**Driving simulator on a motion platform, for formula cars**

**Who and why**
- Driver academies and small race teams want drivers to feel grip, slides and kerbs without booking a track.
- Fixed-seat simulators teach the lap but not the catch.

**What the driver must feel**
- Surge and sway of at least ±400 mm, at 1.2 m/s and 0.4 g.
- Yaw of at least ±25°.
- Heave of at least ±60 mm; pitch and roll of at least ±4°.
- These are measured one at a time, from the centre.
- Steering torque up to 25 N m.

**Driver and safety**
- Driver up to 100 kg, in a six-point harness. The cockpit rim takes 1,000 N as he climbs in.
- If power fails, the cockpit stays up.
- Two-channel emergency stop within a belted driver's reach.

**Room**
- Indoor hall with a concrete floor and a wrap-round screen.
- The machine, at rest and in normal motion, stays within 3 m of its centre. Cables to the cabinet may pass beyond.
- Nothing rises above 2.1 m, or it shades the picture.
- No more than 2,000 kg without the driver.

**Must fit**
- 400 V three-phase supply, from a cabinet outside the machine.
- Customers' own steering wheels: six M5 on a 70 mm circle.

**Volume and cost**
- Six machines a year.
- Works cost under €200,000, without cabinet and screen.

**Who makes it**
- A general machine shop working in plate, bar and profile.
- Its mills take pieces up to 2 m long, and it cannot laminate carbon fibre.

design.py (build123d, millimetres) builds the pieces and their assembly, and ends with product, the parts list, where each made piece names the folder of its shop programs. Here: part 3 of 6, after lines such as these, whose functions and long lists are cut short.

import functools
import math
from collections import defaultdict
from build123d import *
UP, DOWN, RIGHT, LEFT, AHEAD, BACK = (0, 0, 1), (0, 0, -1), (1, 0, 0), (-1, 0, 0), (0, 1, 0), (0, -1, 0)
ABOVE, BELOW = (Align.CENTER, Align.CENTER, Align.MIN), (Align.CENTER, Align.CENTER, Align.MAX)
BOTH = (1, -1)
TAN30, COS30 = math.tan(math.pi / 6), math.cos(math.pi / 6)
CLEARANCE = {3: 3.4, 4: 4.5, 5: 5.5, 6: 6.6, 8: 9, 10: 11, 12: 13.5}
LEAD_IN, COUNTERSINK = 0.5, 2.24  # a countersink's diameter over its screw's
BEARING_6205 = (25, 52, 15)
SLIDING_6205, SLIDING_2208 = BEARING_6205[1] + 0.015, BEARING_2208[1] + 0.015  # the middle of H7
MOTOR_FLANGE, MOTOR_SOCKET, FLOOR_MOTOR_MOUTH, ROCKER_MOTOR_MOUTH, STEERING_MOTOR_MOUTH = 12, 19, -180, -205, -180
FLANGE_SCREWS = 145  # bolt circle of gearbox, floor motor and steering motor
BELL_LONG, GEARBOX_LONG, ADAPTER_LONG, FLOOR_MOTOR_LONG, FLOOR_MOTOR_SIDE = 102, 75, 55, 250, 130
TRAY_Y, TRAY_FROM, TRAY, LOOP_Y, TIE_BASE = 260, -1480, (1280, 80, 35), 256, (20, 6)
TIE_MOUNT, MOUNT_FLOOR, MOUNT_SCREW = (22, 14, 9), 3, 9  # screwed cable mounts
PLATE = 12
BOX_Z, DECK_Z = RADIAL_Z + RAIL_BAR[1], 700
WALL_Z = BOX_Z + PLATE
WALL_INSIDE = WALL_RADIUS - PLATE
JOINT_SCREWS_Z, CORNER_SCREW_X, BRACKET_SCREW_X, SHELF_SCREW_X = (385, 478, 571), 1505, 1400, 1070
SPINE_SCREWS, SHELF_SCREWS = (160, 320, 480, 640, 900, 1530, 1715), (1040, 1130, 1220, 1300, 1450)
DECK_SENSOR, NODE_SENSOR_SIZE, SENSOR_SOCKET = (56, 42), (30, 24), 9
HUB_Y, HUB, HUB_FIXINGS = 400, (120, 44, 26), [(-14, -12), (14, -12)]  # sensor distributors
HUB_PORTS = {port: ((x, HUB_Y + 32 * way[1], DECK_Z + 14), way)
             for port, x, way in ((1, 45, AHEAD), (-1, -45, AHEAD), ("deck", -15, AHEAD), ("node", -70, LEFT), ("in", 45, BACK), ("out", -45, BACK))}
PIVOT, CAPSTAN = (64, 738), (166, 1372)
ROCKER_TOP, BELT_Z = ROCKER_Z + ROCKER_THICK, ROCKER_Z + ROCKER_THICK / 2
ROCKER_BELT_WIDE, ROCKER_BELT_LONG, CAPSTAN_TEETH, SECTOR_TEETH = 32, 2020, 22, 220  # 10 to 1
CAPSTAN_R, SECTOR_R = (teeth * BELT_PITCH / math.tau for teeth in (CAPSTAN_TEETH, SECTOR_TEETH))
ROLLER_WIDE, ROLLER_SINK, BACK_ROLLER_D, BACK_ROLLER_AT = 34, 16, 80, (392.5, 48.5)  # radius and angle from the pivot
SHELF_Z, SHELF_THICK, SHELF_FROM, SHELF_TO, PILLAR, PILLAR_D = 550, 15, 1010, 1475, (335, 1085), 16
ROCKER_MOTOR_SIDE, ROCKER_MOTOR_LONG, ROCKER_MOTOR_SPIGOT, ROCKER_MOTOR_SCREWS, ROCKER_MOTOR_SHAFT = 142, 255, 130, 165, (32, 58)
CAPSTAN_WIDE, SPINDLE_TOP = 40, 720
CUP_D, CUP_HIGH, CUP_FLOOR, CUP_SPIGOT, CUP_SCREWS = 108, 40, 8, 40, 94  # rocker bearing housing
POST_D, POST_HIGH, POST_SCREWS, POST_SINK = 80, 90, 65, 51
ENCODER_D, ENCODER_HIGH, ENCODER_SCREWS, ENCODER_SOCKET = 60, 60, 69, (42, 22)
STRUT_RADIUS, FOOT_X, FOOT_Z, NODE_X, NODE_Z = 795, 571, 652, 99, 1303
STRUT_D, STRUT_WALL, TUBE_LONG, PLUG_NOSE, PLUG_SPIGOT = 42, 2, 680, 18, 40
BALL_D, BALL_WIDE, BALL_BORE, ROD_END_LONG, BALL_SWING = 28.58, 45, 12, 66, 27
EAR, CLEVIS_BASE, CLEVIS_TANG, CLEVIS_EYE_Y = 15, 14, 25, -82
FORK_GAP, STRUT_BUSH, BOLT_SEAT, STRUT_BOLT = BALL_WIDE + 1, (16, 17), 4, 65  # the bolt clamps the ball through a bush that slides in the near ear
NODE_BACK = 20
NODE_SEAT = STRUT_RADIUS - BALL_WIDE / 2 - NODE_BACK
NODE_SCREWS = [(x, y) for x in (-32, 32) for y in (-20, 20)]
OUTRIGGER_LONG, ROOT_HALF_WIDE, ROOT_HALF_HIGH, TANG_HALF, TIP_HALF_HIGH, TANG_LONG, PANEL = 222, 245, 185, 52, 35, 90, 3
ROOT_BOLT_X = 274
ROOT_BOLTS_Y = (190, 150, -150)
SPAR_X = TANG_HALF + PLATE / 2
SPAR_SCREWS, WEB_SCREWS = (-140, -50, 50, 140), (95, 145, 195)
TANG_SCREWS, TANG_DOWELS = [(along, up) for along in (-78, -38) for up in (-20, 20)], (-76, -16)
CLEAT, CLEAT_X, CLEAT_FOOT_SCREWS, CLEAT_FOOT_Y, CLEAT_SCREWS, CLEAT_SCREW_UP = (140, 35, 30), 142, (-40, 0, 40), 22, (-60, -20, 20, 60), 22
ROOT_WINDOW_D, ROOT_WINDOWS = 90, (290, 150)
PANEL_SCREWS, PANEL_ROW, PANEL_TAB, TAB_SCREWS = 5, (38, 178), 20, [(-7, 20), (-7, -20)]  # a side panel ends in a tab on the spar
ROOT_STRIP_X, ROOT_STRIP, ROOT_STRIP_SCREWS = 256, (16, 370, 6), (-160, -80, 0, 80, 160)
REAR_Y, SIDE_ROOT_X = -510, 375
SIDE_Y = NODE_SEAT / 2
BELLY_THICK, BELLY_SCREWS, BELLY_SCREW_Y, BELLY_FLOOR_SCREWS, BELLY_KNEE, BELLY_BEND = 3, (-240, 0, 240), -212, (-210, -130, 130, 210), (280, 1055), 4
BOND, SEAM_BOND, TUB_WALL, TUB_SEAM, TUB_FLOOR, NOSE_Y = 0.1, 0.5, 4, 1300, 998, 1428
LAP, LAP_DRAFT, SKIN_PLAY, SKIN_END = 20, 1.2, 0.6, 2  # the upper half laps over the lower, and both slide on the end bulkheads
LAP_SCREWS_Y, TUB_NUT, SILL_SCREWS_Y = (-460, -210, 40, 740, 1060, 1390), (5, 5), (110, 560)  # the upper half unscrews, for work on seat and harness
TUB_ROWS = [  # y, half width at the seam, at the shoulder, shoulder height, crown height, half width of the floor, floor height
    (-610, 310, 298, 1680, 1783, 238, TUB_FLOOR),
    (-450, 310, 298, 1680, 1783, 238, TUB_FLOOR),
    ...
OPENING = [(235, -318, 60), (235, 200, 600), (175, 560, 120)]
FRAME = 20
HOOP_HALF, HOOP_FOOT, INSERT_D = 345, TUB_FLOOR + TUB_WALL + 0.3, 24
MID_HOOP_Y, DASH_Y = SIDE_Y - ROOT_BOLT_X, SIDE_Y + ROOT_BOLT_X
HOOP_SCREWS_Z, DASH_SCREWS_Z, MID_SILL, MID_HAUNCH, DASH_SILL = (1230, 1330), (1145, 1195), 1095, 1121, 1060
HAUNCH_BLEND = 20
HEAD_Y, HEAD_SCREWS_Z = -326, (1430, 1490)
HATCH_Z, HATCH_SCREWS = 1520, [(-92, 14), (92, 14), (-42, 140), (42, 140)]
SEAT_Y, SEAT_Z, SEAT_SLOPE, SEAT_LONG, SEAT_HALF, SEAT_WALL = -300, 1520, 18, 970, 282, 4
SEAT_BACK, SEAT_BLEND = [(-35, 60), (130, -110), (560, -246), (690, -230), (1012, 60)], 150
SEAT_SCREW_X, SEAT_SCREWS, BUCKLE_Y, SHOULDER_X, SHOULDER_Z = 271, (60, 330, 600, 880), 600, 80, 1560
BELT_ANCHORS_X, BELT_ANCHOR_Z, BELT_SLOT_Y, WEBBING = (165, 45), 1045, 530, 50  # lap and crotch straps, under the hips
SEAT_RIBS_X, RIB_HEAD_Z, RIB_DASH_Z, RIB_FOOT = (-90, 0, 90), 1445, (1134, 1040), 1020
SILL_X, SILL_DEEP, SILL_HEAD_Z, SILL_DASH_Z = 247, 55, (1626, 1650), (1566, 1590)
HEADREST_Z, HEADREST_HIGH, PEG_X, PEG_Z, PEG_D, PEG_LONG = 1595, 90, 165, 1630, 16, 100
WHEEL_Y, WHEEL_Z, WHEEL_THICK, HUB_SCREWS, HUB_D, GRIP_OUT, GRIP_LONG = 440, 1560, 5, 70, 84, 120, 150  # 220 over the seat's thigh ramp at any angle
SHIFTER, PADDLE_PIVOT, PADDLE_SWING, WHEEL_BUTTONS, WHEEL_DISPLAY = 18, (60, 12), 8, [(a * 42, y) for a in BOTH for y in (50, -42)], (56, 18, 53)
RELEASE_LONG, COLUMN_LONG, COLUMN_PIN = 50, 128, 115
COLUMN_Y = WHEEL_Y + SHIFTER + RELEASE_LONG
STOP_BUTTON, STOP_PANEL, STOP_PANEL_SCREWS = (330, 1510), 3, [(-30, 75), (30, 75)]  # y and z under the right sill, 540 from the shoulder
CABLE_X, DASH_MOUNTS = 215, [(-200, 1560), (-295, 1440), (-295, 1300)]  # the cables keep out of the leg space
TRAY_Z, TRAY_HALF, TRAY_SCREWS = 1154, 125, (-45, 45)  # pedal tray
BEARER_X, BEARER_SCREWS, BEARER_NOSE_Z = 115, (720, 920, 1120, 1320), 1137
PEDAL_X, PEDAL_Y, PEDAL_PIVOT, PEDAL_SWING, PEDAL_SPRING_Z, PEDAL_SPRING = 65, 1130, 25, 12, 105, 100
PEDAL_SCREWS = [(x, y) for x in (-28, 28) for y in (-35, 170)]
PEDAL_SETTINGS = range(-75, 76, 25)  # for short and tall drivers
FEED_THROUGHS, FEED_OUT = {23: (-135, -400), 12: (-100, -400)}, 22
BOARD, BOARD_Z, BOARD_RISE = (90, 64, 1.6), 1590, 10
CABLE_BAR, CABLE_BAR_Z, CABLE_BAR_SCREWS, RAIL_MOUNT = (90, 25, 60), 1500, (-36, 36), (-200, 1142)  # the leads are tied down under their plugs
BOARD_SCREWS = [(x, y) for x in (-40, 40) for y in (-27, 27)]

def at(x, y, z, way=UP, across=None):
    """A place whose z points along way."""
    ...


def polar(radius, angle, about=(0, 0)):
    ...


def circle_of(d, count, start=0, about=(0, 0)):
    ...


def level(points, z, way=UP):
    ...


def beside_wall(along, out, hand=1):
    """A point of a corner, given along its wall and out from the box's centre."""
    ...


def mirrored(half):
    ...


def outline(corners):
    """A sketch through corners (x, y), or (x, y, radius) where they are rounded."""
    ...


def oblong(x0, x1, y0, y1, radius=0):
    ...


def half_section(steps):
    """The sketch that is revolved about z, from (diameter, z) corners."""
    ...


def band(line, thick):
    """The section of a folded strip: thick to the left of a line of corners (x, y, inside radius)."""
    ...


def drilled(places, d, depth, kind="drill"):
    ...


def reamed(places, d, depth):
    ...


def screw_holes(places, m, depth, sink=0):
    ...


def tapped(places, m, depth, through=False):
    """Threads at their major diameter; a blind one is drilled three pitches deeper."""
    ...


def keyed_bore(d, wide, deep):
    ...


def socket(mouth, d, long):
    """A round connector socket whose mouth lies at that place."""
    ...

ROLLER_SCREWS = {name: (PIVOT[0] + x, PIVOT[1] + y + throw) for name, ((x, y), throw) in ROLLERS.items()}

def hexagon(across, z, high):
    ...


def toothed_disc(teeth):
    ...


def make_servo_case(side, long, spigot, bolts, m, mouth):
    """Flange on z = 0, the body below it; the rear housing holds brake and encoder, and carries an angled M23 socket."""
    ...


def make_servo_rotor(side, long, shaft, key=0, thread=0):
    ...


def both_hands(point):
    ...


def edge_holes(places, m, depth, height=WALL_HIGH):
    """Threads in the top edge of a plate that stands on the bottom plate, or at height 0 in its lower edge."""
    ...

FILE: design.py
def make_bearing_cup():
    bore, spigot = SLIDING_2208, CUP_SPIGOT - 0.3
    with BuildPart() as cup:
        revolve(half_section([(24, -4), (spigot - 1, -4), (spigot, -3.5), (spigot, 0), (CUP_D, 0), (CUP_D, CUP_HIGH - 1), (CUP_D - 2, CUP_HIGH), (bore + 2, CUP_HIGH),
                              (bore, CUP_HIGH - 1), (bore, CUP_FLOOR), (70, CUP_FLOOR), (70, 5), (24, 5)]), Axis.Z)
        tapped(level(circle_of(CUP_SCREWS, 4, 45), 0, DOWN), 6, 15)
    return cup.part


def motor_screws(hand):
    return circle_of(ROCKER_MOTOR_SCREWS, 4, 45 + 30 * hand, (hand * CAPSTAN[0], CAPSTAN[1]))


def make_motor_shelf():
    knee = 2 * (WALL_INSIDE - COS30 * 360)
    with BuildPart() as shelf:
        with BuildSketch():
            add(outline(mirrored([(360, SHELF_FROM, 15), (360, knee, 15), ((2 * WALL_INSIDE - SHELF_TO) * TAN30, SHELF_TO, 10)])))
            with Locations(*both_hands((140, 1160))):
                Circle(70, mode=Mode.SUBTRACT)
        extrude(amount=SHELF_THICK)
        drilled(level(both_hands(CAPSTAN), SHELF_THICK), ROCKER_MOTOR_SPIGOT, SHELF_THICK)
        tapped(level(motor_screws(1) + motor_screws(-1), SHELF_THICK), 10, SHELF_THICK, through=True)
        tapped(level([p for screw in ROLLER_SCREWS.values() for p in both_hands(screw)], SHELF_THICK), 12, SHELF_THICK, through=True)
        screw_holes(level([(0, y) for y in SHELF_SCREWS] + both_hands(PILLAR), SHELF_THICK), 8, SHELF_THICK)
        tapped([at(*beside_wall(SHELF_SCREW_X, WALL_INSIDE, s), SHELF_THICK / 2, (s * COS30, 0.5, 0)) for s in BOTH], 6, 15)
    return shelf.part


def make_rocker_motor():
    with BuildPart() as motor:
        add(make_servo_case(ROCKER_MOTOR_SIDE, ROCKER_MOTOR_LONG, ROCKER_MOTOR_SPIGOT, ROCKER_MOTOR_SCREWS, 10, ROCKER_MOTOR_MOUTH))
        screw_holes(level(circle_of(ROCKER_MOTOR_SCREWS, 4, 45), 0), 10, MOTOR_FLANGE)
    return motor.part


def make_pillar():
    with BuildPart() as pillar:
        Cylinder(PILLAR_D / 2, SHELF_Z - WALL_Z, align=ABOVE)
        tapped([at(0, 0, 0, DOWN), at(0, 0, SHELF_Z - WALL_Z)], 8, 18)
    return pillar.part


def make_capstan():
    with BuildPart() as capstan:
        extrude(toothed_disc(CAPSTAN_TEETH), amount=CAPSTAN_WIDE / 2 - 2, both=True)
        with Locations(*[(0, 0, s * (CAPSTAN_WIDE / 2 - 1)) for s in BOTH]):
            Cylinder(CAPSTAN_R + 3, 2)
        Cylinder(25, BELT_Z - SHELF_Z - 4, align=BELOW)
        extrude(keyed_bore(ROCKER_MOTOR_SHAFT[0], 10, 3.3), amount=50, both=True, mode=Mode.SUBTRACT)
    return capstan.part


def make_capstan_spindle():
    """Clamps the capstan on the motor's shaft, and carries it on to the bearing in the deck post."""
    seat, top = BEARING_6205[0] + 0.01, SPINDLE_TOP - BELT_Z - CAPSTAN_WIDE / 2  # k5, ground true to the pilot
    pilot, shoulder = ROCKER_MOTOR_SHAFT[0] - 0.01, top - BEARING_6205[2]
    with BuildPart() as spindle:
        revolve(half_section([(13.5, -5), (pilot - 1, -5), (pilot, -4.5), (pilot, 0), (44, 0), (44, 6), (30, 13), (30, shoulder), (seat, shoulder), (seat, top - 1), (seat - 2, top), (13.5, top)]), Axis.Z)
    return spindle.part


def make_deck_post():
    """It slides over the spindle's bearing, floats 0.8 each way to find its axis, and is screwed down there."""
    seat, deep = SLIDING_6205, SPINDLE_TOP - DECK_Z + 2
    with BuildPart() as post:
        revolve(half_section([(seat + 2, 0), (POST_D, 0), (POST_D, POST_HIGH - 20), (POST_D + 3, POST_HIGH - 18), (POST_D + 3, POST_HIGH - 1), (POST_D + 1, POST_HIGH), (0, POST_HIGH),
                              (0, 45), (45, 45), (45, deep), (seat, deep), (seat, 1)]), Axis.Z)
        drilled(level(circle_of(POST_SCREWS, 3, 90), POST_HIGH), 11.6, POST_SINK, "sink")
        drilled(level(circle_of(POST_SCREWS, 3, 90), POST_HIGH - POST_SINK), 6.6, POST_HIGH - POST_SINK)
    return post.part


ROLLER_RISE = BELT_Z - ROLLER_WIDE / 2 - SHELF_Z - SHELF_THICK


def make_roller_hub(throw):
    """A box spanner turns the eccentric's hexagon from above; a key through it locks the screw."""
    top = ROLLER_RISE + ROLLER_WIDE
    with BuildPart() as hub:
        revolve(half_section([(0, 0), (40, 0), (40, ROLLER_RISE - 0.1), (34, ROLLER_RISE - 0.1), (34, top - 2.9), (40, top - 2.9), (40, top), (0, top)]), Axis.Z)
        if throw:
            with BuildSketch(Plane.XY.offset(top)):
                with Locations((0, throw)):
                    RegularPolygon(13.5, 6, major_radius=False)
            extrude(amount=12)
        screw_holes([at(0, throw, top + 12)], 12, top + 12, ROLLER_SINK + 12)
    return hub.part


def make_roller(d):
    with BuildPart() as roller:
        Cylinder(d / 2, ROLLER_WIDE)
        Hole(17.05)
        drilled([at(0, 0, ROLLER_WIDE / 2)], 40.2, 3)
    return roller.part


def make_rocker_encoder():
    with BuildPart() as case:
        revolve(half_section([(30.1, 0), (78, 0), (78, 6), (ENCODER_D, 6), (ENCODER_D, 38), (ENCODER_D - 8, 38), (ENCODER_D - 8, 44), (ENCODER_D, 44), (ENCODER_D, ENCODER_HIGH - 2),
                              (ENCODER_D - 4, ENCODER_HIGH), (0, ENCODER_HIGH), (0, 33), (30.1, 33)]), Axis.Z)
        socket(at(0, -ENCODER_SOCKET[0], ENCODER_SOCKET[1], BACK), 12, 14)
        screw_holes(level(circle_of(ENCODER_SCREWS, 2), 6), 4, 6)
    return case.part


def make_encoder_hub():
    with BuildPart() as hub:
        revolve(half_section([(20, 1), (30, 1), (30, 32), (20, 32)]), Axis.Z)
    return hub.part


def make_sensor_distributor():
    long, wide, high = HUB
    with BuildPart() as hub:
        extrude(oblong(-long / 2, long / 2, -wide / 2, wide / 2, 4), amount=high)
        for mouth, way in HUB_PORTS.values():
            socket(Pos(0, -HUB_Y, -DECK_Z) * at(*mouth, way), 12, 10)
        screw_holes(level(HUB_FIXINGS, high), 4, high, high - 5)
    return hub.part


def make_tie_base():
    side, high = TIE_BASE
    with BuildPart() as base:
        Box(side, side, 2, align=ABOVE)
        Box(11, 8, high, align=ABOVE)
        with Locations((0, 0, 2)):
            Box(5.5, 8, 2, align=ABOVE, mode=Mode.SUBTRACT)
    return base.part


def make_tie_mount():
    long, wide, high = TIE_MOUNT
    with BuildPart() as mount:
        extrude(oblong(-long / 2, long / 2, -wide / 2, wide / 2, 3), amount=high)
        with Locations((0, 0, high - 2)):
            Box(5.5, wide, 2, align=BELOW, mode=Mode.SUBTRACT)
        screw_holes([at(0, 0, high)], 4, high, high - MOUNT_FLOOR)
    return mount.part


def make_edge_mount():
    """Its saddle covers the edge of a plate; its leg is screwed to the face."""
    _, wide, high = TIE_MOUNT
    with BuildPart() as mount:
        extrude(Plane.XZ * outline([(-wide, 0), (0, 0), (0, -MOUNT_SCREW - 6), (MOUNT_FLOOR, -MOUNT_SCREW - 6), (MOUNT_FLOOR, high, 3), (-wide, high, 3)]), amount=wide / 2, both=True)
        with Locations((-wide / 2, 0, high - 2)):
            Box(5.5, wide, 2, align=BELOW, mode=Mode.SUBTRACT)
        screw_holes([at(MOUNT_FLOOR, 0, -MOUNT_SCREW, RIGHT)], 4, MOUNT_FLOOR)
    return mount.part


def make_accelerometer(d, high):
    with BuildPart() as sensor:
        revolve(half_section([(0, -10), (6, -10), (6, 0), (d, 0), (d, 0.7 * high), (0.7 * d, 0.7 * high), (0.7 * d, high), (0, high)]), Axis.Z)
        socket(at(0, 0, high + SENSOR_SOCKET), 8, SENSOR_SOCKET)
    return sensor.part


# ================================================================ struts
def make_strut_tube():
    with BuildPart() as tube:
        Cylinder(STRUT_D / 2, TUBE_LONG)
        Hole(STRUT_D / 2 - STRUT_WALL)
    return tube.part


def make_strut_plug():
    spigot, end = STRUT_D - 2 * STRUT_WALL - 2 * BOND, PLUG_NOSE + PLUG_SPIGOT
    with BuildPart() as plug:
        revolve(half_section([(0, 0), (25, 0), (STRUT_D, PLUG_NOSE - 3), (STRUT_D, PLUG_NOSE), (spigot, PLUG_NOSE), (spigot, end - 1), (spigot - 2, end), (0, end)]), Axis.Z)
        tapped([at(0, 0, 0, DOWN)], 16, 32)
    return plug.part


def make_rod_end():
    with BuildPart() as body:
        Cylinder(21, 15, rotation=(90, 0, 0))
        chamfer(body.edges().filter_by(GeomType.CIRCLE), 2)
        revolve(half_section([(0, 17), (14, 17), (16, 22), (16, ROD_END_LONG - 1), (14, ROD_END_LONG), (0, ROD_END_LONG)]), Axis.Z)
        drilled([at(0, s * 7.5, 0, (0, s, 0)) for s in BOTH], 32, 0.75)
        Sphere(BALL_D / 2 + 0.03, rotation=(90, 0, 0), mode=Mode.SUBTRACT)
    return body.part


def make_rod_end_ball():
    with BuildPart() as ball:
        Sphere(BALL_D / 2)
        half = [(16, 14), (20, BALL_WIDE / 2 - 1), (19, BALL_WIDE / 2), (0, BALL_WIDE / 2)]
        revolve(half_section(half + [(d, -z) for d, z in half[::-1]]), Axis.Z)
        Hole(BALL_BORE / 2)
    return ball.part


def make_lock_nut():
    with BuildPart() as nut:
        with BuildSketch():
            RegularPolygon(12, 6, major_radius=False)
        extrude(amount=8)
        revolve(half_section([(16, 0), (24, 0), (28, 1.5), (28, 6.5), (24, 8), (16, 8)]), Axis.Z, mode=Mode.INTERSECT)
    return nut.part


# ================================================================ outriggers
def node_outline():
    return outline(mirrored([(62, -41, 20), (NODE_X + 24, -14, 12), (NODE_X + 24, 14, 12), (72, 41, 20)]))


def make_node():
    top = NODE_BACK + FORK_GAP
    with BuildPart() as node:
        extrude(node_outline(), amount=NODE_BACK)
        extrude(oblong(-52, 52, -36, 36, 10), amount=top)
        screw_holes(level(NODE_SCREWS, top), 10, top)
        drilled(level(both_hands((NODE_X, 0)), NODE_BACK), BALL_BORE, BOLT_SEAT, "seat")
        tapped(level(both_hands((NODE_X, 0)), NODE_BACK - BOLT_SEAT), 10, NODE_BACK - BOLT_SEAT, through=True)
        reamed(level(NODE_DOWELS, top), 8, top)
        tapped([NODE_SENSOR], 6, 12)
    return node.part


NODE_DOWELS = [(40, 0), (-40, 0)]
NODE_SENSOR = at(0, -36, NODE_BACK + BALL_WIDE / 2, BACK)


def make_node_cap():
    with BuildPart() as cap:
        extrude(node_outline(), amount=EAR)
        screw_holes(level(NODE_SCREWS, EAR), 10, EAR, 9)
        reamed(level(both_hands((NODE_X, 0)), EAR), STRUT_BUSH[0], EAR)
        reamed(level(NODE_DOWELS, EAR), 8.05, EAR)
    return cap.part


def make_dowel(d, long):
    with BuildPart() as dowel:
        Cylinder(d / 2, long, align=ABOVE)
        chamfer(dowel.edges().filter_by(GeomType.CIRCLE), LEAD_IN)
    return dowel.part


REAR_SEAT = Pos(0, 0, NODE_SEAT + REAR_Y - PLATE - OUTRIGGER_LONG)
SIDE_SEAT = Pos(0, 0, NODE_SEAT * COS30 - SIDE_ROOT_X - PLATE - OUTRIGGER_LONG) * Rot(0, 30, 0)

def make_tip_block(seat):
    """The tang is screwed between the spars, and four dowels alone bear the node's 0.9 kN m. The node is screwed on its seat."""
    out, lean = seat.position.Z, math.tan(math.radians(seat.orientation.Y)) * TANG_HALF
    with BuildPart() as block:
        extrude(Plane.XZ * outline([(-TANG_HALF, -TANG_LONG), (TANG_HALF, -TANG_LONG), (TANG_HALF, out - lean), (-TANG_HALF, out + lean)]), amount=TIP_HALF_HIGH - 1, both=True)
        tapped([seat * p for p in level(NODE_SCREWS, 0)], 10, 21)
        tapped([at(s * TANG_HALF, up, along, (s, 0, 0)) for s in BOTH for along, up in TANG_SCREWS], 8, 15)
        reamed([at(s * TANG_HALF, 0, along, (s, 0, 0)) for s in BOTH for along in TANG_DOWELS], 10, TANG_HALF)
    return block.part


def make_rear_tip_block():
    return make_tip_block(REAR_SEAT)


def make_side_tip_block():
    return make_tip_block(SIDE_SEAT)


ROOT_BOLTS = [(s * ROOT_BOLT_X, y) for s in BOTH for y in ROOT_BOLTS_Y]
ROOT_SCREWS = [(s * SPAR_X, y) for s in BOTH for y in SPAR_SCREWS] + [(s * x, 0) for s in BOTH for x in WEB_SCREWS]
CLEAT_ROOT_SCREWS = [(a * CLEAT_X + x, b * (ROOT_HALF_HIGH - CLEAT_FOOT_Y)) for a in BOTH for b in BOTH for x in CLEAT_FOOT_SCREWS]
PANEL_FOOT_SCREWS = [(s * CLEAT_X + x, CLEAT_SCREW_UP) for s in BOTH for x in CLEAT_SCREWS]
NECK_HALF, NECK_OUT = TANG_HALF + PLATE, OUTRIGGER_LONG - PANEL_TAB
SIDE_EDGE = (ROOT_HALF_WIDE, NECK_HALF, NECK_OUT)


def slope(root, tip, out=OUTRIGGER_LONG):
    """The length of an outrigger's sloping edge, its angle to the root plate, and the screws along it."""
    long, (first, last) = math.hypot(root - tip, out), PANEL_ROW
    return long, math.degrees(math.atan2(out, root - tip)), [(first + (last - first) * k / (PANEL_SCREWS - 1)) * long / out for k in range(PANEL_SCREWS)]


def slope_holes(*edge, side=1):
    root, (_, angle, screws) = edge[0], slope(*edge)
    return [at(side * (root - polar(s, angle)[0]), polar(s, angle)[1], 0, (side * polar(1, angle)[1], polar(1, angle)[0], 0)) for s in screws]


def make_root_plate():
    with BuildPart() as plate:
        with BuildSketch():
            add(oblong(-ROOT_BOLT_X - 16, ROOT_BOLT_X + 16, -230, 208, 16))
            with GridLocations(*ROOT_WINDOWS, 2, 2):
                Circle(ROOT_WINDOW_D / 2, mode=Mode.SUBTRACT)
        extrude(amount=PLATE)
        screw_holes(level(ROOT_BOLTS, PLATE), 10, PLATE)
        screw_holes(level(ROOT_SCREWS + CLEAT_ROOT_SCREWS, 0, DOWN), 6, PLATE, 6.5)
        tapped([at(x, BELLY_SCREW_Y, PLATE) for x in BELLY_SCREWS] + [at(s * ROOT_STRIP_X, y, PLATE) for s in BOTH for y in ROOT_STRIP_SCREWS], 6, PLATE, through=True)
    return plate.part


def make_root_cleat():
    """Closes a top or bottom panel onto the root plate, so that the panel carries the node's moment out to the hoops' bolts."""
    long, wide, high = CLEAT
    angle = slope(ROOT_HALF_HIGH, TIP_HALF_HIGH)[1]
    with BuildPart() as cleat:
        extrude(Plane.YZ * outline([(0, 0), (wide, 0), (wide, high), (high / math.tan(math.radians(angle)), high)]), amount=long / 2, both=True)
        tapped([at(x, CLEAT_FOOT_Y, 0, DOWN) for x in CLEAT_FOOT_SCREWS], 6, 13)
        tapped([Rot(angle, 0, 0) * Pos(x, CLEAT_SCREW_UP) for x in CLEAT_SCREWS], 6, 15)
    return cleat.part


def make_root_strip():
    """Takes the foot of a side panel."""
    wide, long, thick = ROOT_STRIP
    with BuildPart() as strip:
        extrude(oblong(-wide / 2, wide / 2, -long / 2, long / 2, 3), amount=thick)
        screw_holes([at(0, y, thick) for y in ROOT_STRIP_SCREWS], 6, thick)
    return strip.part


def make_outrigger_spar():
    with BuildPart() as spar:
        with BuildSketch():
            add(outline(mirrored([(ROOT_HALF_HIGH, 0), (TIP_HALF_HIGH, OUTRIGGER_LONG)])))
            with Locations((0, 70)):
                Circle(40, mode=Mode.SUBTRACT)
        extrude(amount=PLATE / 2, both=True)
        edge_holes(SPAR_SCREWS, 6, 13, 0)
        tapped([p for s in BOTH for p in slope_holes(ROOT_HALF_HIGH, TIP_HALF_HIGH, side=s)], 6, 15)
        screw_holes([at(up, OUTRIGGER_LONG + along, PLATE / 2) for along, up in TANG_SCREWS], 8, PLATE)
        tapped([at(up, OUTRIGGER_LONG + along, PLATE / 2) for along, up in TAB_SCREWS], 6, PLATE, through=True)
        reamed([at(0, OUTRIGGER_LONG + along, PLATE / 2) for along in TANG_DOWELS], 10, PLATE)  # sized together with the tip block, once the two are screwed up
    return spar.part


def make_outrigger_web():
    lean = (ROOT_HALF_WIDE - NECK_HALF) / NECK_OUT
    with BuildPart() as web:
        extrude(outline([(NECK_HALF, 0), (ROOT_HALF_WIDE, 0), (NECK_HALF + 10 * lean, NECK_OUT - 10), (NECK_HALF, NECK_OUT - 10)]), amount=PLATE / 2, both=True)
        edge_holes(WEB_SCREWS, 6, 13, 0)
        tapped(slope_holes(*SIDE_EDGE), 6, 15)
    return web.part


def make_outrigger_top_panel():
    long, _, screws = slope(ROOT_HALF_HIGH, TIP_HALF_HIGH)
    with BuildPart() as panel:
        extrude(outline(mirrored([(ROOT_HALF_WIDE - 0.5, 0.5), (NECK_HALF - 0.5, long * NECK_OUT / OUTRIGGER_LONG, 6), (NECK_HALF - 0.5, long - 3)])), amount=PANEL)
        screw_holes([at(s * SPAR_X, y, PANEL) for s in BOTH for y in screws] + level(PANEL_FOOT_SCREWS, PANEL), 6, PANEL)
    return panel.part


def side_panel_line():
    """The inner face of a side panel, from its foot to the end of its tab."""
    long, angle, _ = slope(*SIDE_EDGE)
    return [(0.5, 0), (long, 0, PANEL), polar(PANEL_TAB, 90 - angle, (long, 0))]


def side_panel_edge():
    """Its half width at the foot, and just short of the fold."""
    long = slope(*SIDE_EDGE)[0]
    return [(ROOT_HALF_HIGH - 0.5 - (ROOT_HALF_HIGH - TIP_HALF_HIGH) * NECK_OUT / OUTRIGGER_LONG * y / long, y) for y in (0.5, long - 3)]


def make_outrigger_side_panel():
    long, angle, screws = slope(*SIDE_EDGE)
    foot, neck = side_panel_edge()
    tab = Pos(0, long) * Rot(90 - angle, 0, 0)
    with BuildPart() as panel:
        extrude(Plane.YZ * band(side_panel_line(), PANEL), amount=TIP_HALF_HIGH - 0.5, both=True)
        extrude(outline(mirrored([foot, neck])), amount=PANEL)
        screw_holes([at(0, y, PANEL) for y in screws] + [tab * Pos(up, PANEL_TAB + along, PANEL) for along, up in TAB_SCREWS], 6, PANEL)
    return panel.part


def make_cap_strip():
    long, _, screws = slope(ROOT_HALF_HIGH, TIP_HALF_HIGH)
    with BuildPart() as strip:
        extrude(oblong(-7, 7, 8, long - 8, 2), amount=PANEL)
        screw_holes([at(0, y, PANEL) for y in screws], 6, PANEL)
    return strip.part


def belly_line():
    """The inner face of the pan that joins the side outriggers under the tub, from the tub's floor."""
    wide = SIDE_ROOT_X + PLATE
    return mirrored([(wide, NODE_Z + BELLY_SCREW_Y + 12 - TUB_FLOOR), (wide, BELLY_KNEE[1] - TUB_FLOOR, BELLY_BEND), (BELLY_KNEE[0], 0, BELLY_BEND)])


def make_belly_pan():
    with BuildPart() as pan:
        extrude(Plane.XZ * band(belly_line(), BELLY_THICK), amount=ROOT_BOLT_X + 16, both=True)
        screw_holes([at(x, s * ROOT_BOLT_X, 0) for x in BELLY_FLOOR_SCREWS for s in BOTH], 6, BELLY_THICK)
        drilled([at(s * (SIDE_ROOT_X + PLATE + BELLY_THICK), y, NODE_Z + BELLY_SCREW_Y - TUB_FLOOR, (s, 0, 0)) for s in BOTH for y in BELLY_SCREWS], 7.5, BELLY_THICK)
    return pan.part


# ================================================================ tub
def tub_row(y):
    """The tub's sizes at y, on curves through TUB_ROWS that never overshoot them."""
    rates = [[(v - u) / (b[0] - a[0]) for u, v in zip(a, b)] for a, b in zip(TUB_ROWS, TUB_ROWS[1:])]
    slopes = [rates[0], *([2 * p * q / (p + q) if p * q > 0 else 0 for p, q in zip(a, b)] for a, b in zip(rates, rates[1:])), rates[-1]]
    k = max(i for i, row in enumerate(TUB_ROWS[:-1]) if row[0] <= y)
    h = TUB_ROWS[k + 1][0] - TUB_ROWS[k][0]
    t = (y - TUB_ROWS[k][0]) / h
    return [(1 + 2 * t) * (1 - t) ** 2 * a + t * (1 - t) ** 2 * h * p + t * t * (3 - 2 * t) * b + t * t * (t - 1) * h * q
            for a, b, p, q in zip(TUB_ROWS[k], TUB_ROWS[k + 1], slopes[k], slopes[k + 1])][1:]


def tub_corners(y, half):
    """Corners (x, height over the seam, radius; negative if hollow) of the right side of the upper (1) or lower (-1) half."""
    wide, shoulder_wide, shoulder, crown, floor_wide, floor = tub_row(y)
    shoulder, crown, floor = shoulder - TUB_SEAM, crown - TUB_SEAM, floor - TUB_SEAM
    crease = LAP / 2 + 2
    draft = crease * math.tan(math.radians(LAP_DRAFT))
    if half > 0:
        return [(wide, 0, 0), (wide - draft, crease, 0), (shoulder_wide, shoulder, 60), (shoulder_wide / 2, shoulder, -45), (shoulder_wide / 2 - 50, crown, 30), (0, crown, 0)]
    wide -= (TUB_WALL + SEAM_BOND) * math.hypot(1, tub_row(y + 1)[0] - wide)
    return [(0, floor, 0), (floor_wide, floor, 30), (wide - 7, floor + 110, 60), (wide - draft, -crease, 0), (wide, 0, 0)]


def tub_side(y, half, inset=0, past=0):
    """Those corners, inset square to the skin, and carried on past the seam."""
    here, ahead, lines = tub_corners(y, half), tub_corners(y + 1, half), []
    for a, b, c, d in zip(here, here[1:], ahead, ahead[1:]):
        nx, nz = (b[1] - a[1]) / math.dist(a[:2], b[:2]), (a[0] - b[0]) / math.dist(a[:2], b[:2])
        flare = (nx * (c[0] + d[0] - a[0] - b[0]) + nz * (c[1] + d[1] - a[1] - b[1])) / 2
        lines.append((nx, nz, nx * a[0] + nz * a[1] - inset * math.hypot(1, flare)))
    lines = [(0, 1, -past)] + lines if half > 0 else lines + [(0, 1, past)]
    radii = [r and abs(r - inset) for x, _, r in here if x]
    return [((a[2] * b[1] - b[2] * a[1]) / (a[0] * b[1] - b[0] * a[1]), (a[0] * b[2] - b[0] * a[2]) / (a[0] * b[1] - b[0] * a[1]), r) for a, b, r in zip(lines, lines[1:], radii)]


def tub_outline(y):
    """An end bulkhead's, inside the skin."""
    return outline(mirrored(tub_side(y, -1, TUB_WALL + SKIN_PLAY, LAP / 2 + 1) + tub_side(y, 1, TUB_WALL + SKIN_PLAY)[1:]))


@functools.cache
def tub_body(half, inset=0, past=0):
    sections = [Plane.XZ.offset(-y) * outline(mirrored(tub_side(y, half, inset, past))) for y in range(TUB_ROWS[0][0], TUB_ROWS[-1][0] + 1, 50)]
    with BuildPart() as body:
        loft(sections)
    return body.part


def insert_places(x):
    return [at(s * x, SIDE_Y + along, NODE_Z + up - TUB_SEAM, (s, 0, 0)) for s in BOTH for along, up in ROOT_BOLTS]


def lap_places():
    """On the upper half's outside, square to it."""
    return [at(s * tub_row(y)[0], y, 0, (s, (tub_row(y - 1)[0] - tub_row(y + 1)[0]) / 2, math.tan(math.radians(LAP_DRAFT)))) for s in BOTH for y in LAP_SCREWS_Y]


def sill_places():
    return [at(s * SILL_X, y, tub_row(y)[2] - TUB_SEAM) for s in BOTH for y in SILL_SCREWS_Y]


def insert_slots():
    """Behind the root plates, so that the upper half lifts off past the outriggers' bolts."""
    with BuildSketch(Plane.YZ) as slots:
        with Locations((MID_HOOP_Y, 0), (DASH_Y, 0)):
            SlotCenterToCenter(2 * (NODE_Z + ROOT_BOLTS_Y[0] - TUB_SEAM), INSERT_D + 3, rotation=90)
    return slots.sketch


def tub_shell(half):
    with BuildPart() as shell:
        add(tub_body(half, 0, LAP))
        with Locations((0, (REAR_Y + PLATE + NOSE_Y) / 2, half * (300 - LAP / 2))):
            Box(1000, NOSE_Y + PLATE - REAR_Y - 2 * SKIN_END, 600, mode=Mode.INTERSECT)
        add(tub_body(half, TUB_WALL, 30), mode=Mode.SUBTRACT)
    return shell.part


def make_upper_tub():
    with BuildPart() as tub:
        add(tub_shell(1))
        extrude(outline(mirrored(OPENING)), amount=600, mode=Mode.SUBTRACT)
        extrude(insert_slots(), amount=SIDE_ROOT_X, both=True, mode=Mode.SUBTRACT)
        screw_holes([place * Pos(0, 0, 1) for place in lap_places()], 4, TUB_WALL + 2)
        screw_holes([place * Pos(0, 0, 1) for place in sill_places()], 8, TUB_WALL + 2)
    return tub.part


def make_lower_tub():
    with BuildPart() as tub:
        add(tub_shell(-1))
        for place in insert_places(SIDE_ROOT_X):  # the skin is fast to the mid hoop only, and grows freely from there
            if place.position.Z < 0:
                drilled([place], INSERT_D + (BOND if place.position.Y < SIDE_Y else 1), SIDE_ROOT_X - HOOP_HALF)
        drilled(lap_places(), TUB_NUT[0], 3 * TUB_WALL)
        screw_holes([at(x, y, TUB_FLOOR - TUB_SEAM - 1, DOWN) for x in BELLY_FLOOR_SCREWS for y in (MID_HOOP_Y, DASH_Y)], 8, TUB_WALL + 2)
        for size, point in FEED_THROUGHS.items():
            drilled([at(*point, TUB_FLOOR - TUB_SEAM - 1, DOWN)], size + 0.5, TUB_WALL + 2)
    return tub.part


def make_feed_through(d):
    with BuildPart() as body:
        Cylinder(d / 2, 2 * FEED_OUT)
        with BuildSketch():
            RegularPolygon(d / 2 + 3, 6, major_radius=False)
        extrude(amount=-4)
    return body.part


def make_panel_nut(d):
    with BuildPart() as nut:
        with BuildSketch():
            RegularPolygon(d / 2 + 3, 6, major_radius=False)
        extrude(amount=4)
        Hole(d / 2)
    return nut.part


def make_tub_nut():
    d, long = TUB_NUT
    with BuildPart() as nut:
        Cylinder(d / 2, long, align=BELOW)
        Hole(2)
    return nut.part


def make_tub_insert():
    with BuildPart() as insert:
        Cylinder(INSERT_D / 2, SIDE_ROOT_X - HOOP_HALF, align=ABOVE)
        chamfer(insert.edges().filter_by(GeomType.CIRCLE), LEAD_IN)
        Hole(CLEARANCE[10] / 2)
    return insert.part


def make_rear_bulkhead():
    with BuildPart() as bulkhead:
        with BuildSketch():
            add(tub_outline(REAR_Y + PLATE))
            with Locations((0, HATCH_Z - TUB_SEAM)):
                add(outline(mirrored([(80, 22, 12), (52, 126, 25)])), mode=Mode.SUBTRACT)
        extrude(amount=PLATE / 2, both=True)
        screw_holes([at(x, NODE_Z + up - TUB_SEAM, PLATE / 2) for x, up in ROOT_BOLTS], 10, PLATE)
        tapped([at(x, HATCH_Z + up - TUB_SEAM, PLATE / 2) for x, up in HATCH_SCREWS], 4, PLATE, through=True)
    return bulkhead.part


def make_hatch():
    with BuildPart() as hatch:
        extrude(outline(mirrored([(112, 0, 8), (66, 165, 55)])), amount=2)
        screw_holes(level(HATCH_SCREWS, 2), 4, 2)
    return hatch.part


NOSE_SCREWS = [(x, TRAY_Z) for x in TRAY_SCREWS] + both_hands((BEARER_X, BEARER_NOSE_Z))


def make_nose_bulkhead():
    """The footwell's hatch: four screws hold it, and pedals and steering motor are reached with it off."""
    with BuildPart() as bulkhead:
        extrude(tub_outline(NOSE_Y + PLATE), amount=PLATE / 2, both=True)
        screw_holes([at(x, z - TUB_SEAM, PLATE / 2) for x, z in NOSE_SCREWS], 6, PLATE)
        drilled(level(both_hands((40, 100)), PLATE / 2), 25, PLATE)  # finger holes
    return bulkhead.part


def make_head_bulkhead():
    inner, ledge = ROOT_BOLT_X - FRAME / 2, SEAT_Z + 1 - TUB_SEAM
    with BuildPart() as bulkhead:
        extrude(outline(mirrored([(inner, 110, 5), (inner, ledge), (inner + 30, ledge, 5), *tub_side(HEAD_Y + PLATE / 2, 1, TUB_WALL + 2)[2:]])), amount=PLATE / 2, both=True)
        tapped([at(s * inner, z - TUB_SEAM, 0, (s, 0, 0)) for s in BOTH for z in HEAD_SCREWS_Z], 6, 13)
        tapped([at(s * SHOULDER_X, SHOULDER_Z - TUB_SEAM, PLATE / 2) for s in BOTH], 8, PLATE, through=True)
        screw_holes([at(s * SILL_X, z - TUB_SEAM, PLATE / 2) for s in BOTH for z in SILL_HEAD_Z], 8, PLATE)
        screw_holes([at(x, z - TUB_SEAM, PLATE / 2) for x, z in both_hands((PEG_X, PEG_Z)) + [(x, RIB_HEAD_Z) for x in SEAT_RIBS_X] + [(x, CABLE_BAR_Z) for x in CABLE_BAR_SCREWS]], 6, PLATE)
        tapped([at(x, BOARD_Z + up - TUB_SEAM, -PLATE / 2, DOWN) for x, up in BOARD_SCREWS], 3, 7.5)
    return bulkhead.part


def over_seam(corners):
    return mirrored([(x, z - TUB_SEAM, r) for x, z, r in corners])


HOOP_SIDE = [(232, HOOP_FOOT, 20), (HOOP_HALF, 1125, 30)]


def hoop_threads():
    tapped([at(s * HOOP_HALF, NODE_Z + up - TUB_SEAM, 0, (s, 0, 0)) for s in BOTH for up in ROOT_BOLTS_Y], 10, 21)
    tapped([at(x, HOOP_FOOT - TUB_SEAM, 0, BACK) for x in BELLY_FLOOR_SCREWS], 6, 15)


def make_mid_hoop():
    inner = ROOT_BOLT_X + FRAME / 2
    with BuildPart() as hoop:
        extrude(outline(over_seam(HOOP_SIDE + [(HOOP_HALF, 1515, 10), (inner, 1515, 10), (inner, MID_HAUNCH, HAUNCH_BLEND), (170, MID_HAUNCH, 30), (110, MID_SILL, 30)])), amount=FRAME / 2, both=True)
        hoop_threads()
        tapped([at(s * inner, z - TUB_SEAM, 0, (-s, 0, 0)) for s in BOTH for z in HOOP_SCREWS_Z], 10, 23)
        tapped([at(s * x, BELT_ANCHOR_Z - TUB_SEAM, FRAME / 2) for s in BOTH for x in BELT_ANCHORS_X], 10, FRAME, through=True)
        tapped([at(s * CABLE_X, MID_HAUNCH - TUB_SEAM, 0, AHEAD) for s in BOTH], 4, 11)
    return hoop.part


def make_dash_hoop():
    face, wheel = FRAME / 2, (0, WHEEL_Z - TUB_SEAM)
    with BuildPart() as hoop:
        with BuildSketch():
            add(outline(over_seam(HOOP_SIDE + [(HOOP_HALF, 1525, 30), (300, 1606, 30), (160, 1606, 30), (115, 1645, 30)])))
            add(outline(over_seam([(235, 1175, 60), (250, 1540, 70), (110, 1540, 40), (70, 1480, 30)])), mode=Mode.SUBTRACT)  # leg opening
            add(oblong(-CABLE_X - 20, CABLE_X + 20, DASH_SILL - TUB_SEAM, DASH_SILL + 60 - TUB_SEAM, 10), mode=Mode.SUBTRACT)
        extrude(amount=face, both=True)
        hoop_threads()
        drilled([at(*wheel, face)], 110.4, FRAME)
        screw_holes(level(circle_of(FLANGE_SCREWS, 4, 45, wheel), face) + [at(s * SILL_X, z - TUB_SEAM, face) for s in BOTH for z in SILL_DASH_Z], 8, FRAME)
        screw_holes([at(s * ROOT_BOLT_X, z - TUB_SEAM, face) for s in BOTH for z in DASH_SCREWS_Z], 10, FRAME)
        screw_holes([at(x, TRAY_Z - TUB_SEAM, face) for x in TRAY_SCREWS] + [at(x, z - TUB_SEAM, face) for x in (*SEAT_RIBS_X, BEARER_X, -BEARER_X) for z in RIB_DASH_Z], 6, FRAME)
        tapped([at(x, z - TUB_SEAM, -face, DOWN) for x, z in DASH_MOUNTS + [(-CABLE_X, DASH_SILL - MOUNT_SCREW)]], 4, 11)
    return hoop.part


def make_seat_rail():
    """Runs from the rear bulkhead to the dash; x ahead, y up from the seam."""
    rear, front, top, foot = REAR_Y + PLATE, DASH_Y - FRAME / 2, SEAT_Z - TUB_SEAM, 1122 - TUB_SEAM
    knee = polar(SEAT_LONG + 5, -SEAT_SLOPE, (SEAT_Y, top))
    arch = [(MID_HOOP_Y + y, foot + z, r) for y, z, r in mirrored([(-45, 0, 30), (-18, HAUNCH_BLEND, 20)])]
    with BuildPart() as rail:
        with BuildSketch():
            add(outline([(rear, foot), *arch, (front, foot), (front, knee[1]), knee, (SEAT_Y, top), (rear, top)]))
            add(outline([(rear + 45, foot + 40, 25), (-120, foot + 40, 25), (-365, 95, 25), (rear + 45, 95, 25)]), mode=Mode.SUBTRACT)
            add(outline([(-50, foot + 40, 25), (60, foot + 40, 25), (60, 55, 25), (-330, 170, 15)]), mode=Mode.SUBTRACT)
            add(outline([(145, foot + 40, 25), (590, foot + 40, 12), (145, 20, 25)]), mode=Mode.SUBTRACT)
        extrude(amount=FRAME / 2, both=True)
        tapped([at(rear, NODE_Z + up - TUB_SEAM, 0, LEFT) for up in ROOT_BOLTS_Y], 10, 19)
        tapped([at(front, z - TUB_SEAM, 0, RIGHT) for z in DASH_SCREWS_Z], 10, 23)
        screw_holes([at(MID_HOOP_Y, z - TUB_SEAM, FRAME / 2) for z in HOOP_SCREWS_Z], 10, FRAME)
        screw_holes([at(HEAD_Y, z - TUB_SEAM, FRAME / 2) for z in HEAD_SCREWS_Z], 6, FRAME)
        tapped([at(RAIL_MOUNT[0], RAIL_MOUNT[1] - TUB_SEAM, FRAME / 2)], 4, FRAME, through=True)
        ramp = Pos(SEAT_Y, top) * Rot(0, 0, -SEAT_SLOPE)
        tapped([ramp * at(along, 0, x - math.copysign(ROOT_BOLT_X, x), AHEAD) for x, along in SEAT_FIXINGS], 6, 15)  # one row serves the left side, one the right
    return rail.part


def make_sill_rail():
    """Lies under the rim of the opening, on which the driver leans to climb in; x ahead, y up from the seam."""
    rear, front, top = HEAD_Y + PLATE / 2, DASH_Y - FRAME / 2, tub_row(SIDE_Y)[2] - TUB_WALL - BOND - TUB_SEAM
    edge = [(rear, top + 60, 0), (-230, top + 55, 600), (-110, top + 40, 400), (32, top, 200), (front, top, 0)]
    with BuildPart() as rail:
        extrude(outline(edge + [(x, y - SILL_DEEP, r) for x, y, r in edge[::-1]]), amount=FRAME / 2, both=True)
        tapped([at(rear, z - TUB_SEAM, 0, LEFT) for z in SILL_HEAD_Z] + [at(front, z - TUB_SEAM, 0, RIGHT) for z in SILL_DASH_Z], 8, 22)
        tapped([at(STOP_BUTTON[0] + along, STOP_BUTTON[1] + up - TUB_SEAM, FRAME / 2) for along, up in STOP_PANEL_SCREWS], 4, 11)
        tapped([at(y, top, 0, AHEAD) for y in SILL_SCREWS_Y], 6, 14)
    return rail.part


def make_seat_rib():
    """Three of them bear the seat's back, bottom and thigh ramp; x ahead, y up from the seam."""
    rear, front, foot, sill = HEAD_Y + PLATE / 2, DASH_Y - FRAME / 2, RIB_FOOT - TUB_SEAM, MID_SILL - TUB_SEAM
    head, notch = RIB_HEAD_Z - TUB_SEAM, MID_HOOP_Y + FRAME / 2 + 1
    with BuildPart() as rib:
        with BuildSketch():
            add(outline([(rear, head + 30), (rear, head - 30), (-250, 15, 200), (75, sill, 30), (notch, sill), (notch, foot, 20), (front, foot), (front, -140, 5), (550, -85), (-200, head + 30)]))
            add(Pos(SEAT_Y, SEAT_Z - TUB_SEAM) * Rot(0, 0, -SEAT_SLOPE) * seat_profile(SEAT_WALL), mode=Mode.SUBTRACT)
        extrude(amount=PLATE / 2, both=True)
        tapped([at(rear, head, 0, LEFT)] + [at(front, z - TUB_SEAM, 0, RIGHT) for z in RIB_DASH_Z], 6, 15)
    return rib.part


# ================================================================ seat and controls
SEAT_FIXINGS = [(s * SEAT_SCREW_X, y + s * 10) for s in BOTH for y in SEAT_SCREWS]


def seat_profile(grow):
    with BuildSketch() as profile:
        add(outline(SEAT_BACK))
        if grow:
            offset(amount=grow, kind=Kind.INTERSECTION)
        fillet(profile.vertices().filter_by(lambda v: v.Y < 0), SEAT_BLEND + grow)
    return profile.sketch


def belt_slots():
    with BuildSketch() as slots:
        with Locations(*[(s * x, BELT_SLOT_Y) for s in BOTH for x in BELT_ANCHORS_X]):
            SlotOverall(WEBBING + 10, 14)
    return slots.sketch


def seat_bucket(grow=0):
    """The hollow that the driver lies in, grown by a wall; it stands 60 above the rim."""
    with BuildPart() as bucket:
        extrude(Plane.YZ * seat_profile(grow), amount=1000, both=True)
        with BuildSketch(Plane.XZ):
            add(outline(mirrored([(195, -300), (250, 60)])))
            if grow:
                offset(amount=grow, kind=Kind.INTERSECTION)
        extrude(amount=1100, both=True, mode=Mode.INTERSECT)
        fillet(bucket.edges().filter_by(lambda e: abs(e.center().X) > 150 and e.center().Z < 50), 60 + grow)
    return bucket.part


def make_seat():
    with BuildPart() as seat:
        add(seat_bucket(SEAT_WALL))
        split(bisect_by=Plane.XY.offset(SEAT_WALL / 2), keep=Keep.BOTTOM)
        extrude(oblong(-SEAT_HALF, SEAT_HALF, 0, SEAT_LONG), amount=SEAT_WALL)
        add(seat_bucket(), mode=Mode.SUBTRACT)
        extrude(belt_slots(), amount=-300, mode=Mode.SUBTRACT)
        screw_holes(level(SEAT_FIXINGS, SEAT_WALL), 8, SEAT_WALL)
    return seat.part


def make_seat_sleeve():
    with BuildPart() as sleeve:
        revolve(half_section([(6.4, 0.1 - SEAT_WALL), (8, 0.1 - SEAT_WALL), (8, 0), (15, 0), (15, 1), (6.4, 1)]), Axis.Z)
    return sleeve.part


SEAT_PLACE = Pos(0, SEAT_Y, SEAT_Z) * Rot(-SEAT_SLOPE, 0, 0)


BELT_BOLTS = [at(s * x, MID_HOOP_Y + FRAME / 2, BELT_ANCHOR_Z, AHEAD, LEFT) for s in BOTH for x in BELT_ANCHORS_X]


def make_harness():
    """Shoulder, lap and crotch straps and buckle, lying in the empty seat."""
    shoulders = [SEAT_PLACE.inverse() * at(s * SHOULDER_X, HEAD_Y + PLATE / 2, SHOULDER_Z, AHEAD, LEFT) for s in BOTH]
    hips = [SEAT_PLACE.inverse() * bolt for bolt in BELT_BOLTS]
    upper, lower = ([tuple((anchor * Pos(0, up)).position)[1:] for up in ups] for anchor, ups in ((shoulders[0], (18, -20)), (hips[0], (-18, 32))))
    lap_x, crotch_x = BELT_ANCHORS_X
    straps = {SHOULDER_X: [*upper, (40, 10), (BUCKLE_Y - 40, -200), (BUCKLE_Y, -200)],
              lap_x: [*lower, (BELT_SLOT_Y, -197), (BUCKLE_Y, -197)][::-1],
              crotch_x: [*lower, (BELT_SLOT_Y, -222), (BUCKLE_Y + 70, -216), (BUCKLE_Y + 70, -200), (BUCKLE_Y + 10, -200)][::-1]}
    with BuildPart() as harness:
        with Locations((0, BUCKLE_Y, -200)):
            Box(2 * lap_x + WEBBING, WEBBING, 3, align=ABOVE)
            Cylinder(36, 20, align=ABOVE)
        for x, line in straps.items():
            for s in BOTH:
                extrude(Plane.YZ.offset(s * x) * band(line, 3), amount=WEBBING / 2, both=True)
        screw_holes([p * Pos(0, 0, 4) for p in shoulders], 8, 5)
        screw_holes([p * Pos(0, 0, 4) for p in hips], 10, 5)
    return harness.part


def make_headrest():
    with BuildPart() as rest:
        extrude(outline(mirrored([(228, 0, 62), (228, 340, 35), (135, 340, 35), (135, 70, 70)])), amount=HEADREST_HIGH)
        with Locations((0, 0, 60)):
            Box(500, 8, HEADREST_HIGH, align=ABOVE, mode=Mode.SUBTRACT)  # clears the rim of the opening
        drilled([at(s * PEG_X, 0, PEG_Z - HEADREST_Z, BACK) for s in BOTH], PEG_D - 1, PEG_LONG + 5)
    return rest.part


def make_headrest_peg():
    """The headrest is pushed on two of these, and pulls off by hand."""
    with BuildPart() as peg:
        revolve(half_section([(0, 0), (PEG_D, 0), (PEG_D, PEG_LONG - 10), (PEG_D / 2, PEG_LONG), (0, PEG_LONG)]), Axis.Z)
        tapped([at(0, 0, 0, DOWN)], 6, 15)
    return peg.part


def make_head_pad():
    with BuildPart() as pad:
        extrude(outline(mirrored([(128, 0, 5), (92, 78, 25)])), amount=20)
    return pad.part


STEERING_MOTOR_LONG, STEERING_SHAFT = 225, (24, 50)
STEERING_Y = DASH_Y + FRAME / 2


def make_steering_motor():
    with BuildPart() as motor:
        add(make_servo_case(FLOOR_MOTOR_SIDE, STEERING_MOTOR_LONG, 110, FLANGE_SCREWS, 6, STEERING_MOTOR_MOUTH))
        drilled(level(circle_of(FLANGE_SCREWS, 4, 45), 0), 8, 12)
    return motor.part


def make_steering_rotor():
    with BuildPart() as rotor:
        add(make_servo_rotor(FLOOR_MOTOR_SIDE, STEERING_MOTOR_LONG, STEERING_SHAFT))
        drilled([at(20, 0, STEERING_Y - COLUMN_Y - COLUMN_PIN, RIGHT)], 8, 40)
    return rotor.part


def make_steering_column():
    bore = STEERING_SHAFT[0]
    with BuildPart() as column:
        revolve(half_section([(0, 0), (HUB_D, 0), (HUB_D, 10), (48, 10), (40, 14), (40, COLUMN_LONG - 1), (38, COLUMN_LONG), (bore + 1, COLUMN_LONG), (bore, COLUMN_LONG - LEAD_IN),
                              (bore, COLUMN_LONG - 30), (0, COLUMN_LONG - 30)]), Axis.Z)
        tapped(level(circle_of(HUB_SCREWS, 6), 10), 5, 10, through=True)  # 6 x M5 on 70, the racing wheel hub
        reamed([at(20, 0, COLUMN_PIN, RIGHT)], 8, 40)
    return column.part


def make_release_stub():
    with BuildPart() as stub:
        Cylinder(HUB_D / 2, 6, align=ABOVE)
        hexagon(30, 6, RELEASE_LONG - 16)
        screw_holes(level(circle_of(HUB_SCREWS, 6), 6), 5, 6)
    return stub.part


def make_release_hub():
    """Its sprung collar is drawn toward the wheel to let go."""
    with BuildPart() as hub:
        revolve(half_section([(0, 6), (50, 6), (50, 14), (72, 14), (72, 18), (58, 20), (58, 34), (50, 34), (50, RELEASE_LONG - 8), (HUB_D, RELEASE_LONG - 8), (HUB_D, RELEASE_LONG),
                              (0, RELEASE_LONG)]), Axis.Z)
        with BuildSketch():
            RegularPolygon(15, 6, major_radius=False)
        extrude(amount=RELEASE_LONG - 9, mode=Mode.SUBTRACT)
        drilled(level(circle_of(HUB_SCREWS, 6), RELEASE_LONG), 5, 8)
    return hub.part


def wheel_display(play=0):
    wide, high, up = WHEEL_DISPLAY
    return oblong(-wide / 2 - play, wide / 2 + play, up - high / 2 - play, up + high / 2 + play, 3)


def make_shift_module():
    """Lies between wheel and quick release; its buttons and gear display look through the wheel."""
    out, back = PADDLE_PIVOT
    with BuildPart() as module:
        extrude(outline(mirrored([(54, -54, 8), (54, -26), (out + 14, -26, 4), (out + 14, 26, 4), (54, 26), (54, 66, 8)])), amount=-SHIFTER)
        extrude(wheel_display(), amount=WHEEL_THICK)
        with Locations(*WHEEL_BUTTONS):
            Cylinder(6, WHEEL_THICK + 4, align=ABOVE)
        with Locations(*[(a * out, b * 19, -SHIFTER) for a in BOTH for b in BOTH]):
            Box(14, 7.8, back + 7, align=BELOW)
        with Locations(*[at(s * out, 0, -SHIFTER - back, AHEAD) for s in BOTH]):
            Cylinder(2, 40)
        screw_holes(level(circle_of(HUB_SCREWS, 6), 0), 5, SHIFTER)
    return module.part


def make_shift_paddle():
    """About its pivot: a magnet holds its heel on the module, and the toe meets it at the end of the pull."""
    back = PADDLE_PIVOT[1]
    toe = polar(10, -PADDLE_SWING, polar(back, 90 - PADDLE_SWING))
    with BuildPart() as paddle:
        extrude(Plane.XZ * outline([(-11, back), (-6, back), (0, 8), toe, (toe[0] + 8, -13), (-11, -6)]), amount=15, both=True)
        extrude(Pos(0, 0, -13) * outline([(12, -15), (45, -45, 10), (70, -45, 10), (70, 45, 10), (45, 45, 10), (12, 15)]), amount=3)
        drilled([at(0, 15, 0, AHEAD)], 4.1, 30)
    return paddle.part


def make_steering_wheel_plate():
    tang = GRIP_LONG / 2 - 6
    with BuildPart() as wheel:
        with BuildSketch():
            add(outline(mirrored([(50, -58, 20), (GRIP_OUT + 8, -tang, 14), (GRIP_OUT + 8, tang, 14)])))
            with Locations((81, 2), (-81, 2)):
                RectangleRounded(46, 88, 18, mode=Mode.SUBTRACT)
            add(wheel_display(0.3), mode=Mode.SUBTRACT)
        extrude(amount=WHEEL_THICK)
        screw_holes(level(circle_of(HUB_SCREWS, 6), WHEEL_THICK), 5, WHEEL_THICK)
        drilled(level(WHEEL_BUTTONS, WHEEL_THICK), 13, WHEEL_THICK)
    return wheel.part


def make_steering_wheel_grip():
    with BuildPart() as grip:
        Box(32, GRIP_LONG, 36)
        fillet(grip.edges(), 13)
        with Locations((8, 0, 0)):
            Box(30, GRIP_LONG - 10, WHEEL_THICK + 0.3, align=(Align.MAX, Align.CENTER, Align.CENTER), mode=Mode.SUBTRACT)
    return grip.part


def make_stop_button_panel():
    with BuildPart() as panel:
        extrude(oblong(-42, 42, -32, 88, 8), amount=STOP_PANEL)
        Hole(22.3 / 2)  # IEC 60947-5-1 panel hole
        screw_holes(level(STOP_PANEL_SCREWS, STOP_PANEL), 4, STOP_PANEL)
    return panel.part


def make_stop_button():
    with BuildPart() as button:
        revolve(half_section([(0, -13), (22, -13), (22, 0), (29.5, 0), (29.5, 11), (18, 11), (18, 20), (40, 20), (40, 39, 9), (0, 39)]), Axis.Z)
    return button.part


def make_stop_contacts():
    with BuildPart() as contacts:
        revolve(half_section([(22, -STOP_PANEL), (29, -STOP_PANEL), (29, -19), (0, -19), (0, -13), (22, -13)]), Axis.Z)
        with Locations((0, 0, -19)):
            Box(20, 38, 28, align=BELOW)
    return contacts.part


def make_pedal_tray():
    long = NOSE_Y - STEERING_Y
    with BuildPart() as tray:
        with BuildSketch():
            add(oblong(-TRAY_HALF, TRAY_HALF, 0, long))
            add(oblong(-80, 80, 50, 270, 30), mode=Mode.SUBTRACT)
        extrude(amount=PLATE / 2, both=True)
        edge_holes(TRAY_SCREWS, 6, 15, 0)
        edge_holes(TRAY_SCREWS, 6, 15, long)
        tapped([at(s * PEDAL_X + x, PEDAL_Y - STEERING_Y + y + setting, PLATE / 2) for s in BOTH for x, y in PEDAL_SCREWS for setting in PEDAL_SETTINGS], 6, PLATE, through=True)
        screw_holes([at(s * BEARER_X, y - STEERING_Y, PLATE / 2) for s in BOTH for y in BEARER_SCREWS], 6, PLATE)
    return tray.part


def make_tray_bearer():
    """Carries the pedal tray and the brake's force back to the dash hoop; x ahead, y up from the tray's underside."""
    top = TRAY_Z - PLATE / 2
    with BuildPart() as bearer:
        extrude(outline([(STEERING_Y, 0), (STEERING_Y, RIB_FOOT - top, 3), (1150, -43, 300), (NOSE_Y, -22, 3), (NOSE_Y, 0)]), amount=PLATE / 2, both=True)
        tapped([at(STEERING_Y, z - top, 0, LEFT) for z in RIB_DASH_Z] + [at(y, 0, 0, AHEAD) for y in BEARER_SCREWS] + [at(NOSE_Y, BEARER_NOSE_Z - top, 0, RIGHT)], 6, 15)
    return bearer.part


def spring_spigot(spring, y, z, way):
    with Locations(at(0, y, z, way)):
        Cylinder(spring["outer"] / 2 - spring["wire"] - 0.7, 6, align=ABOVE)
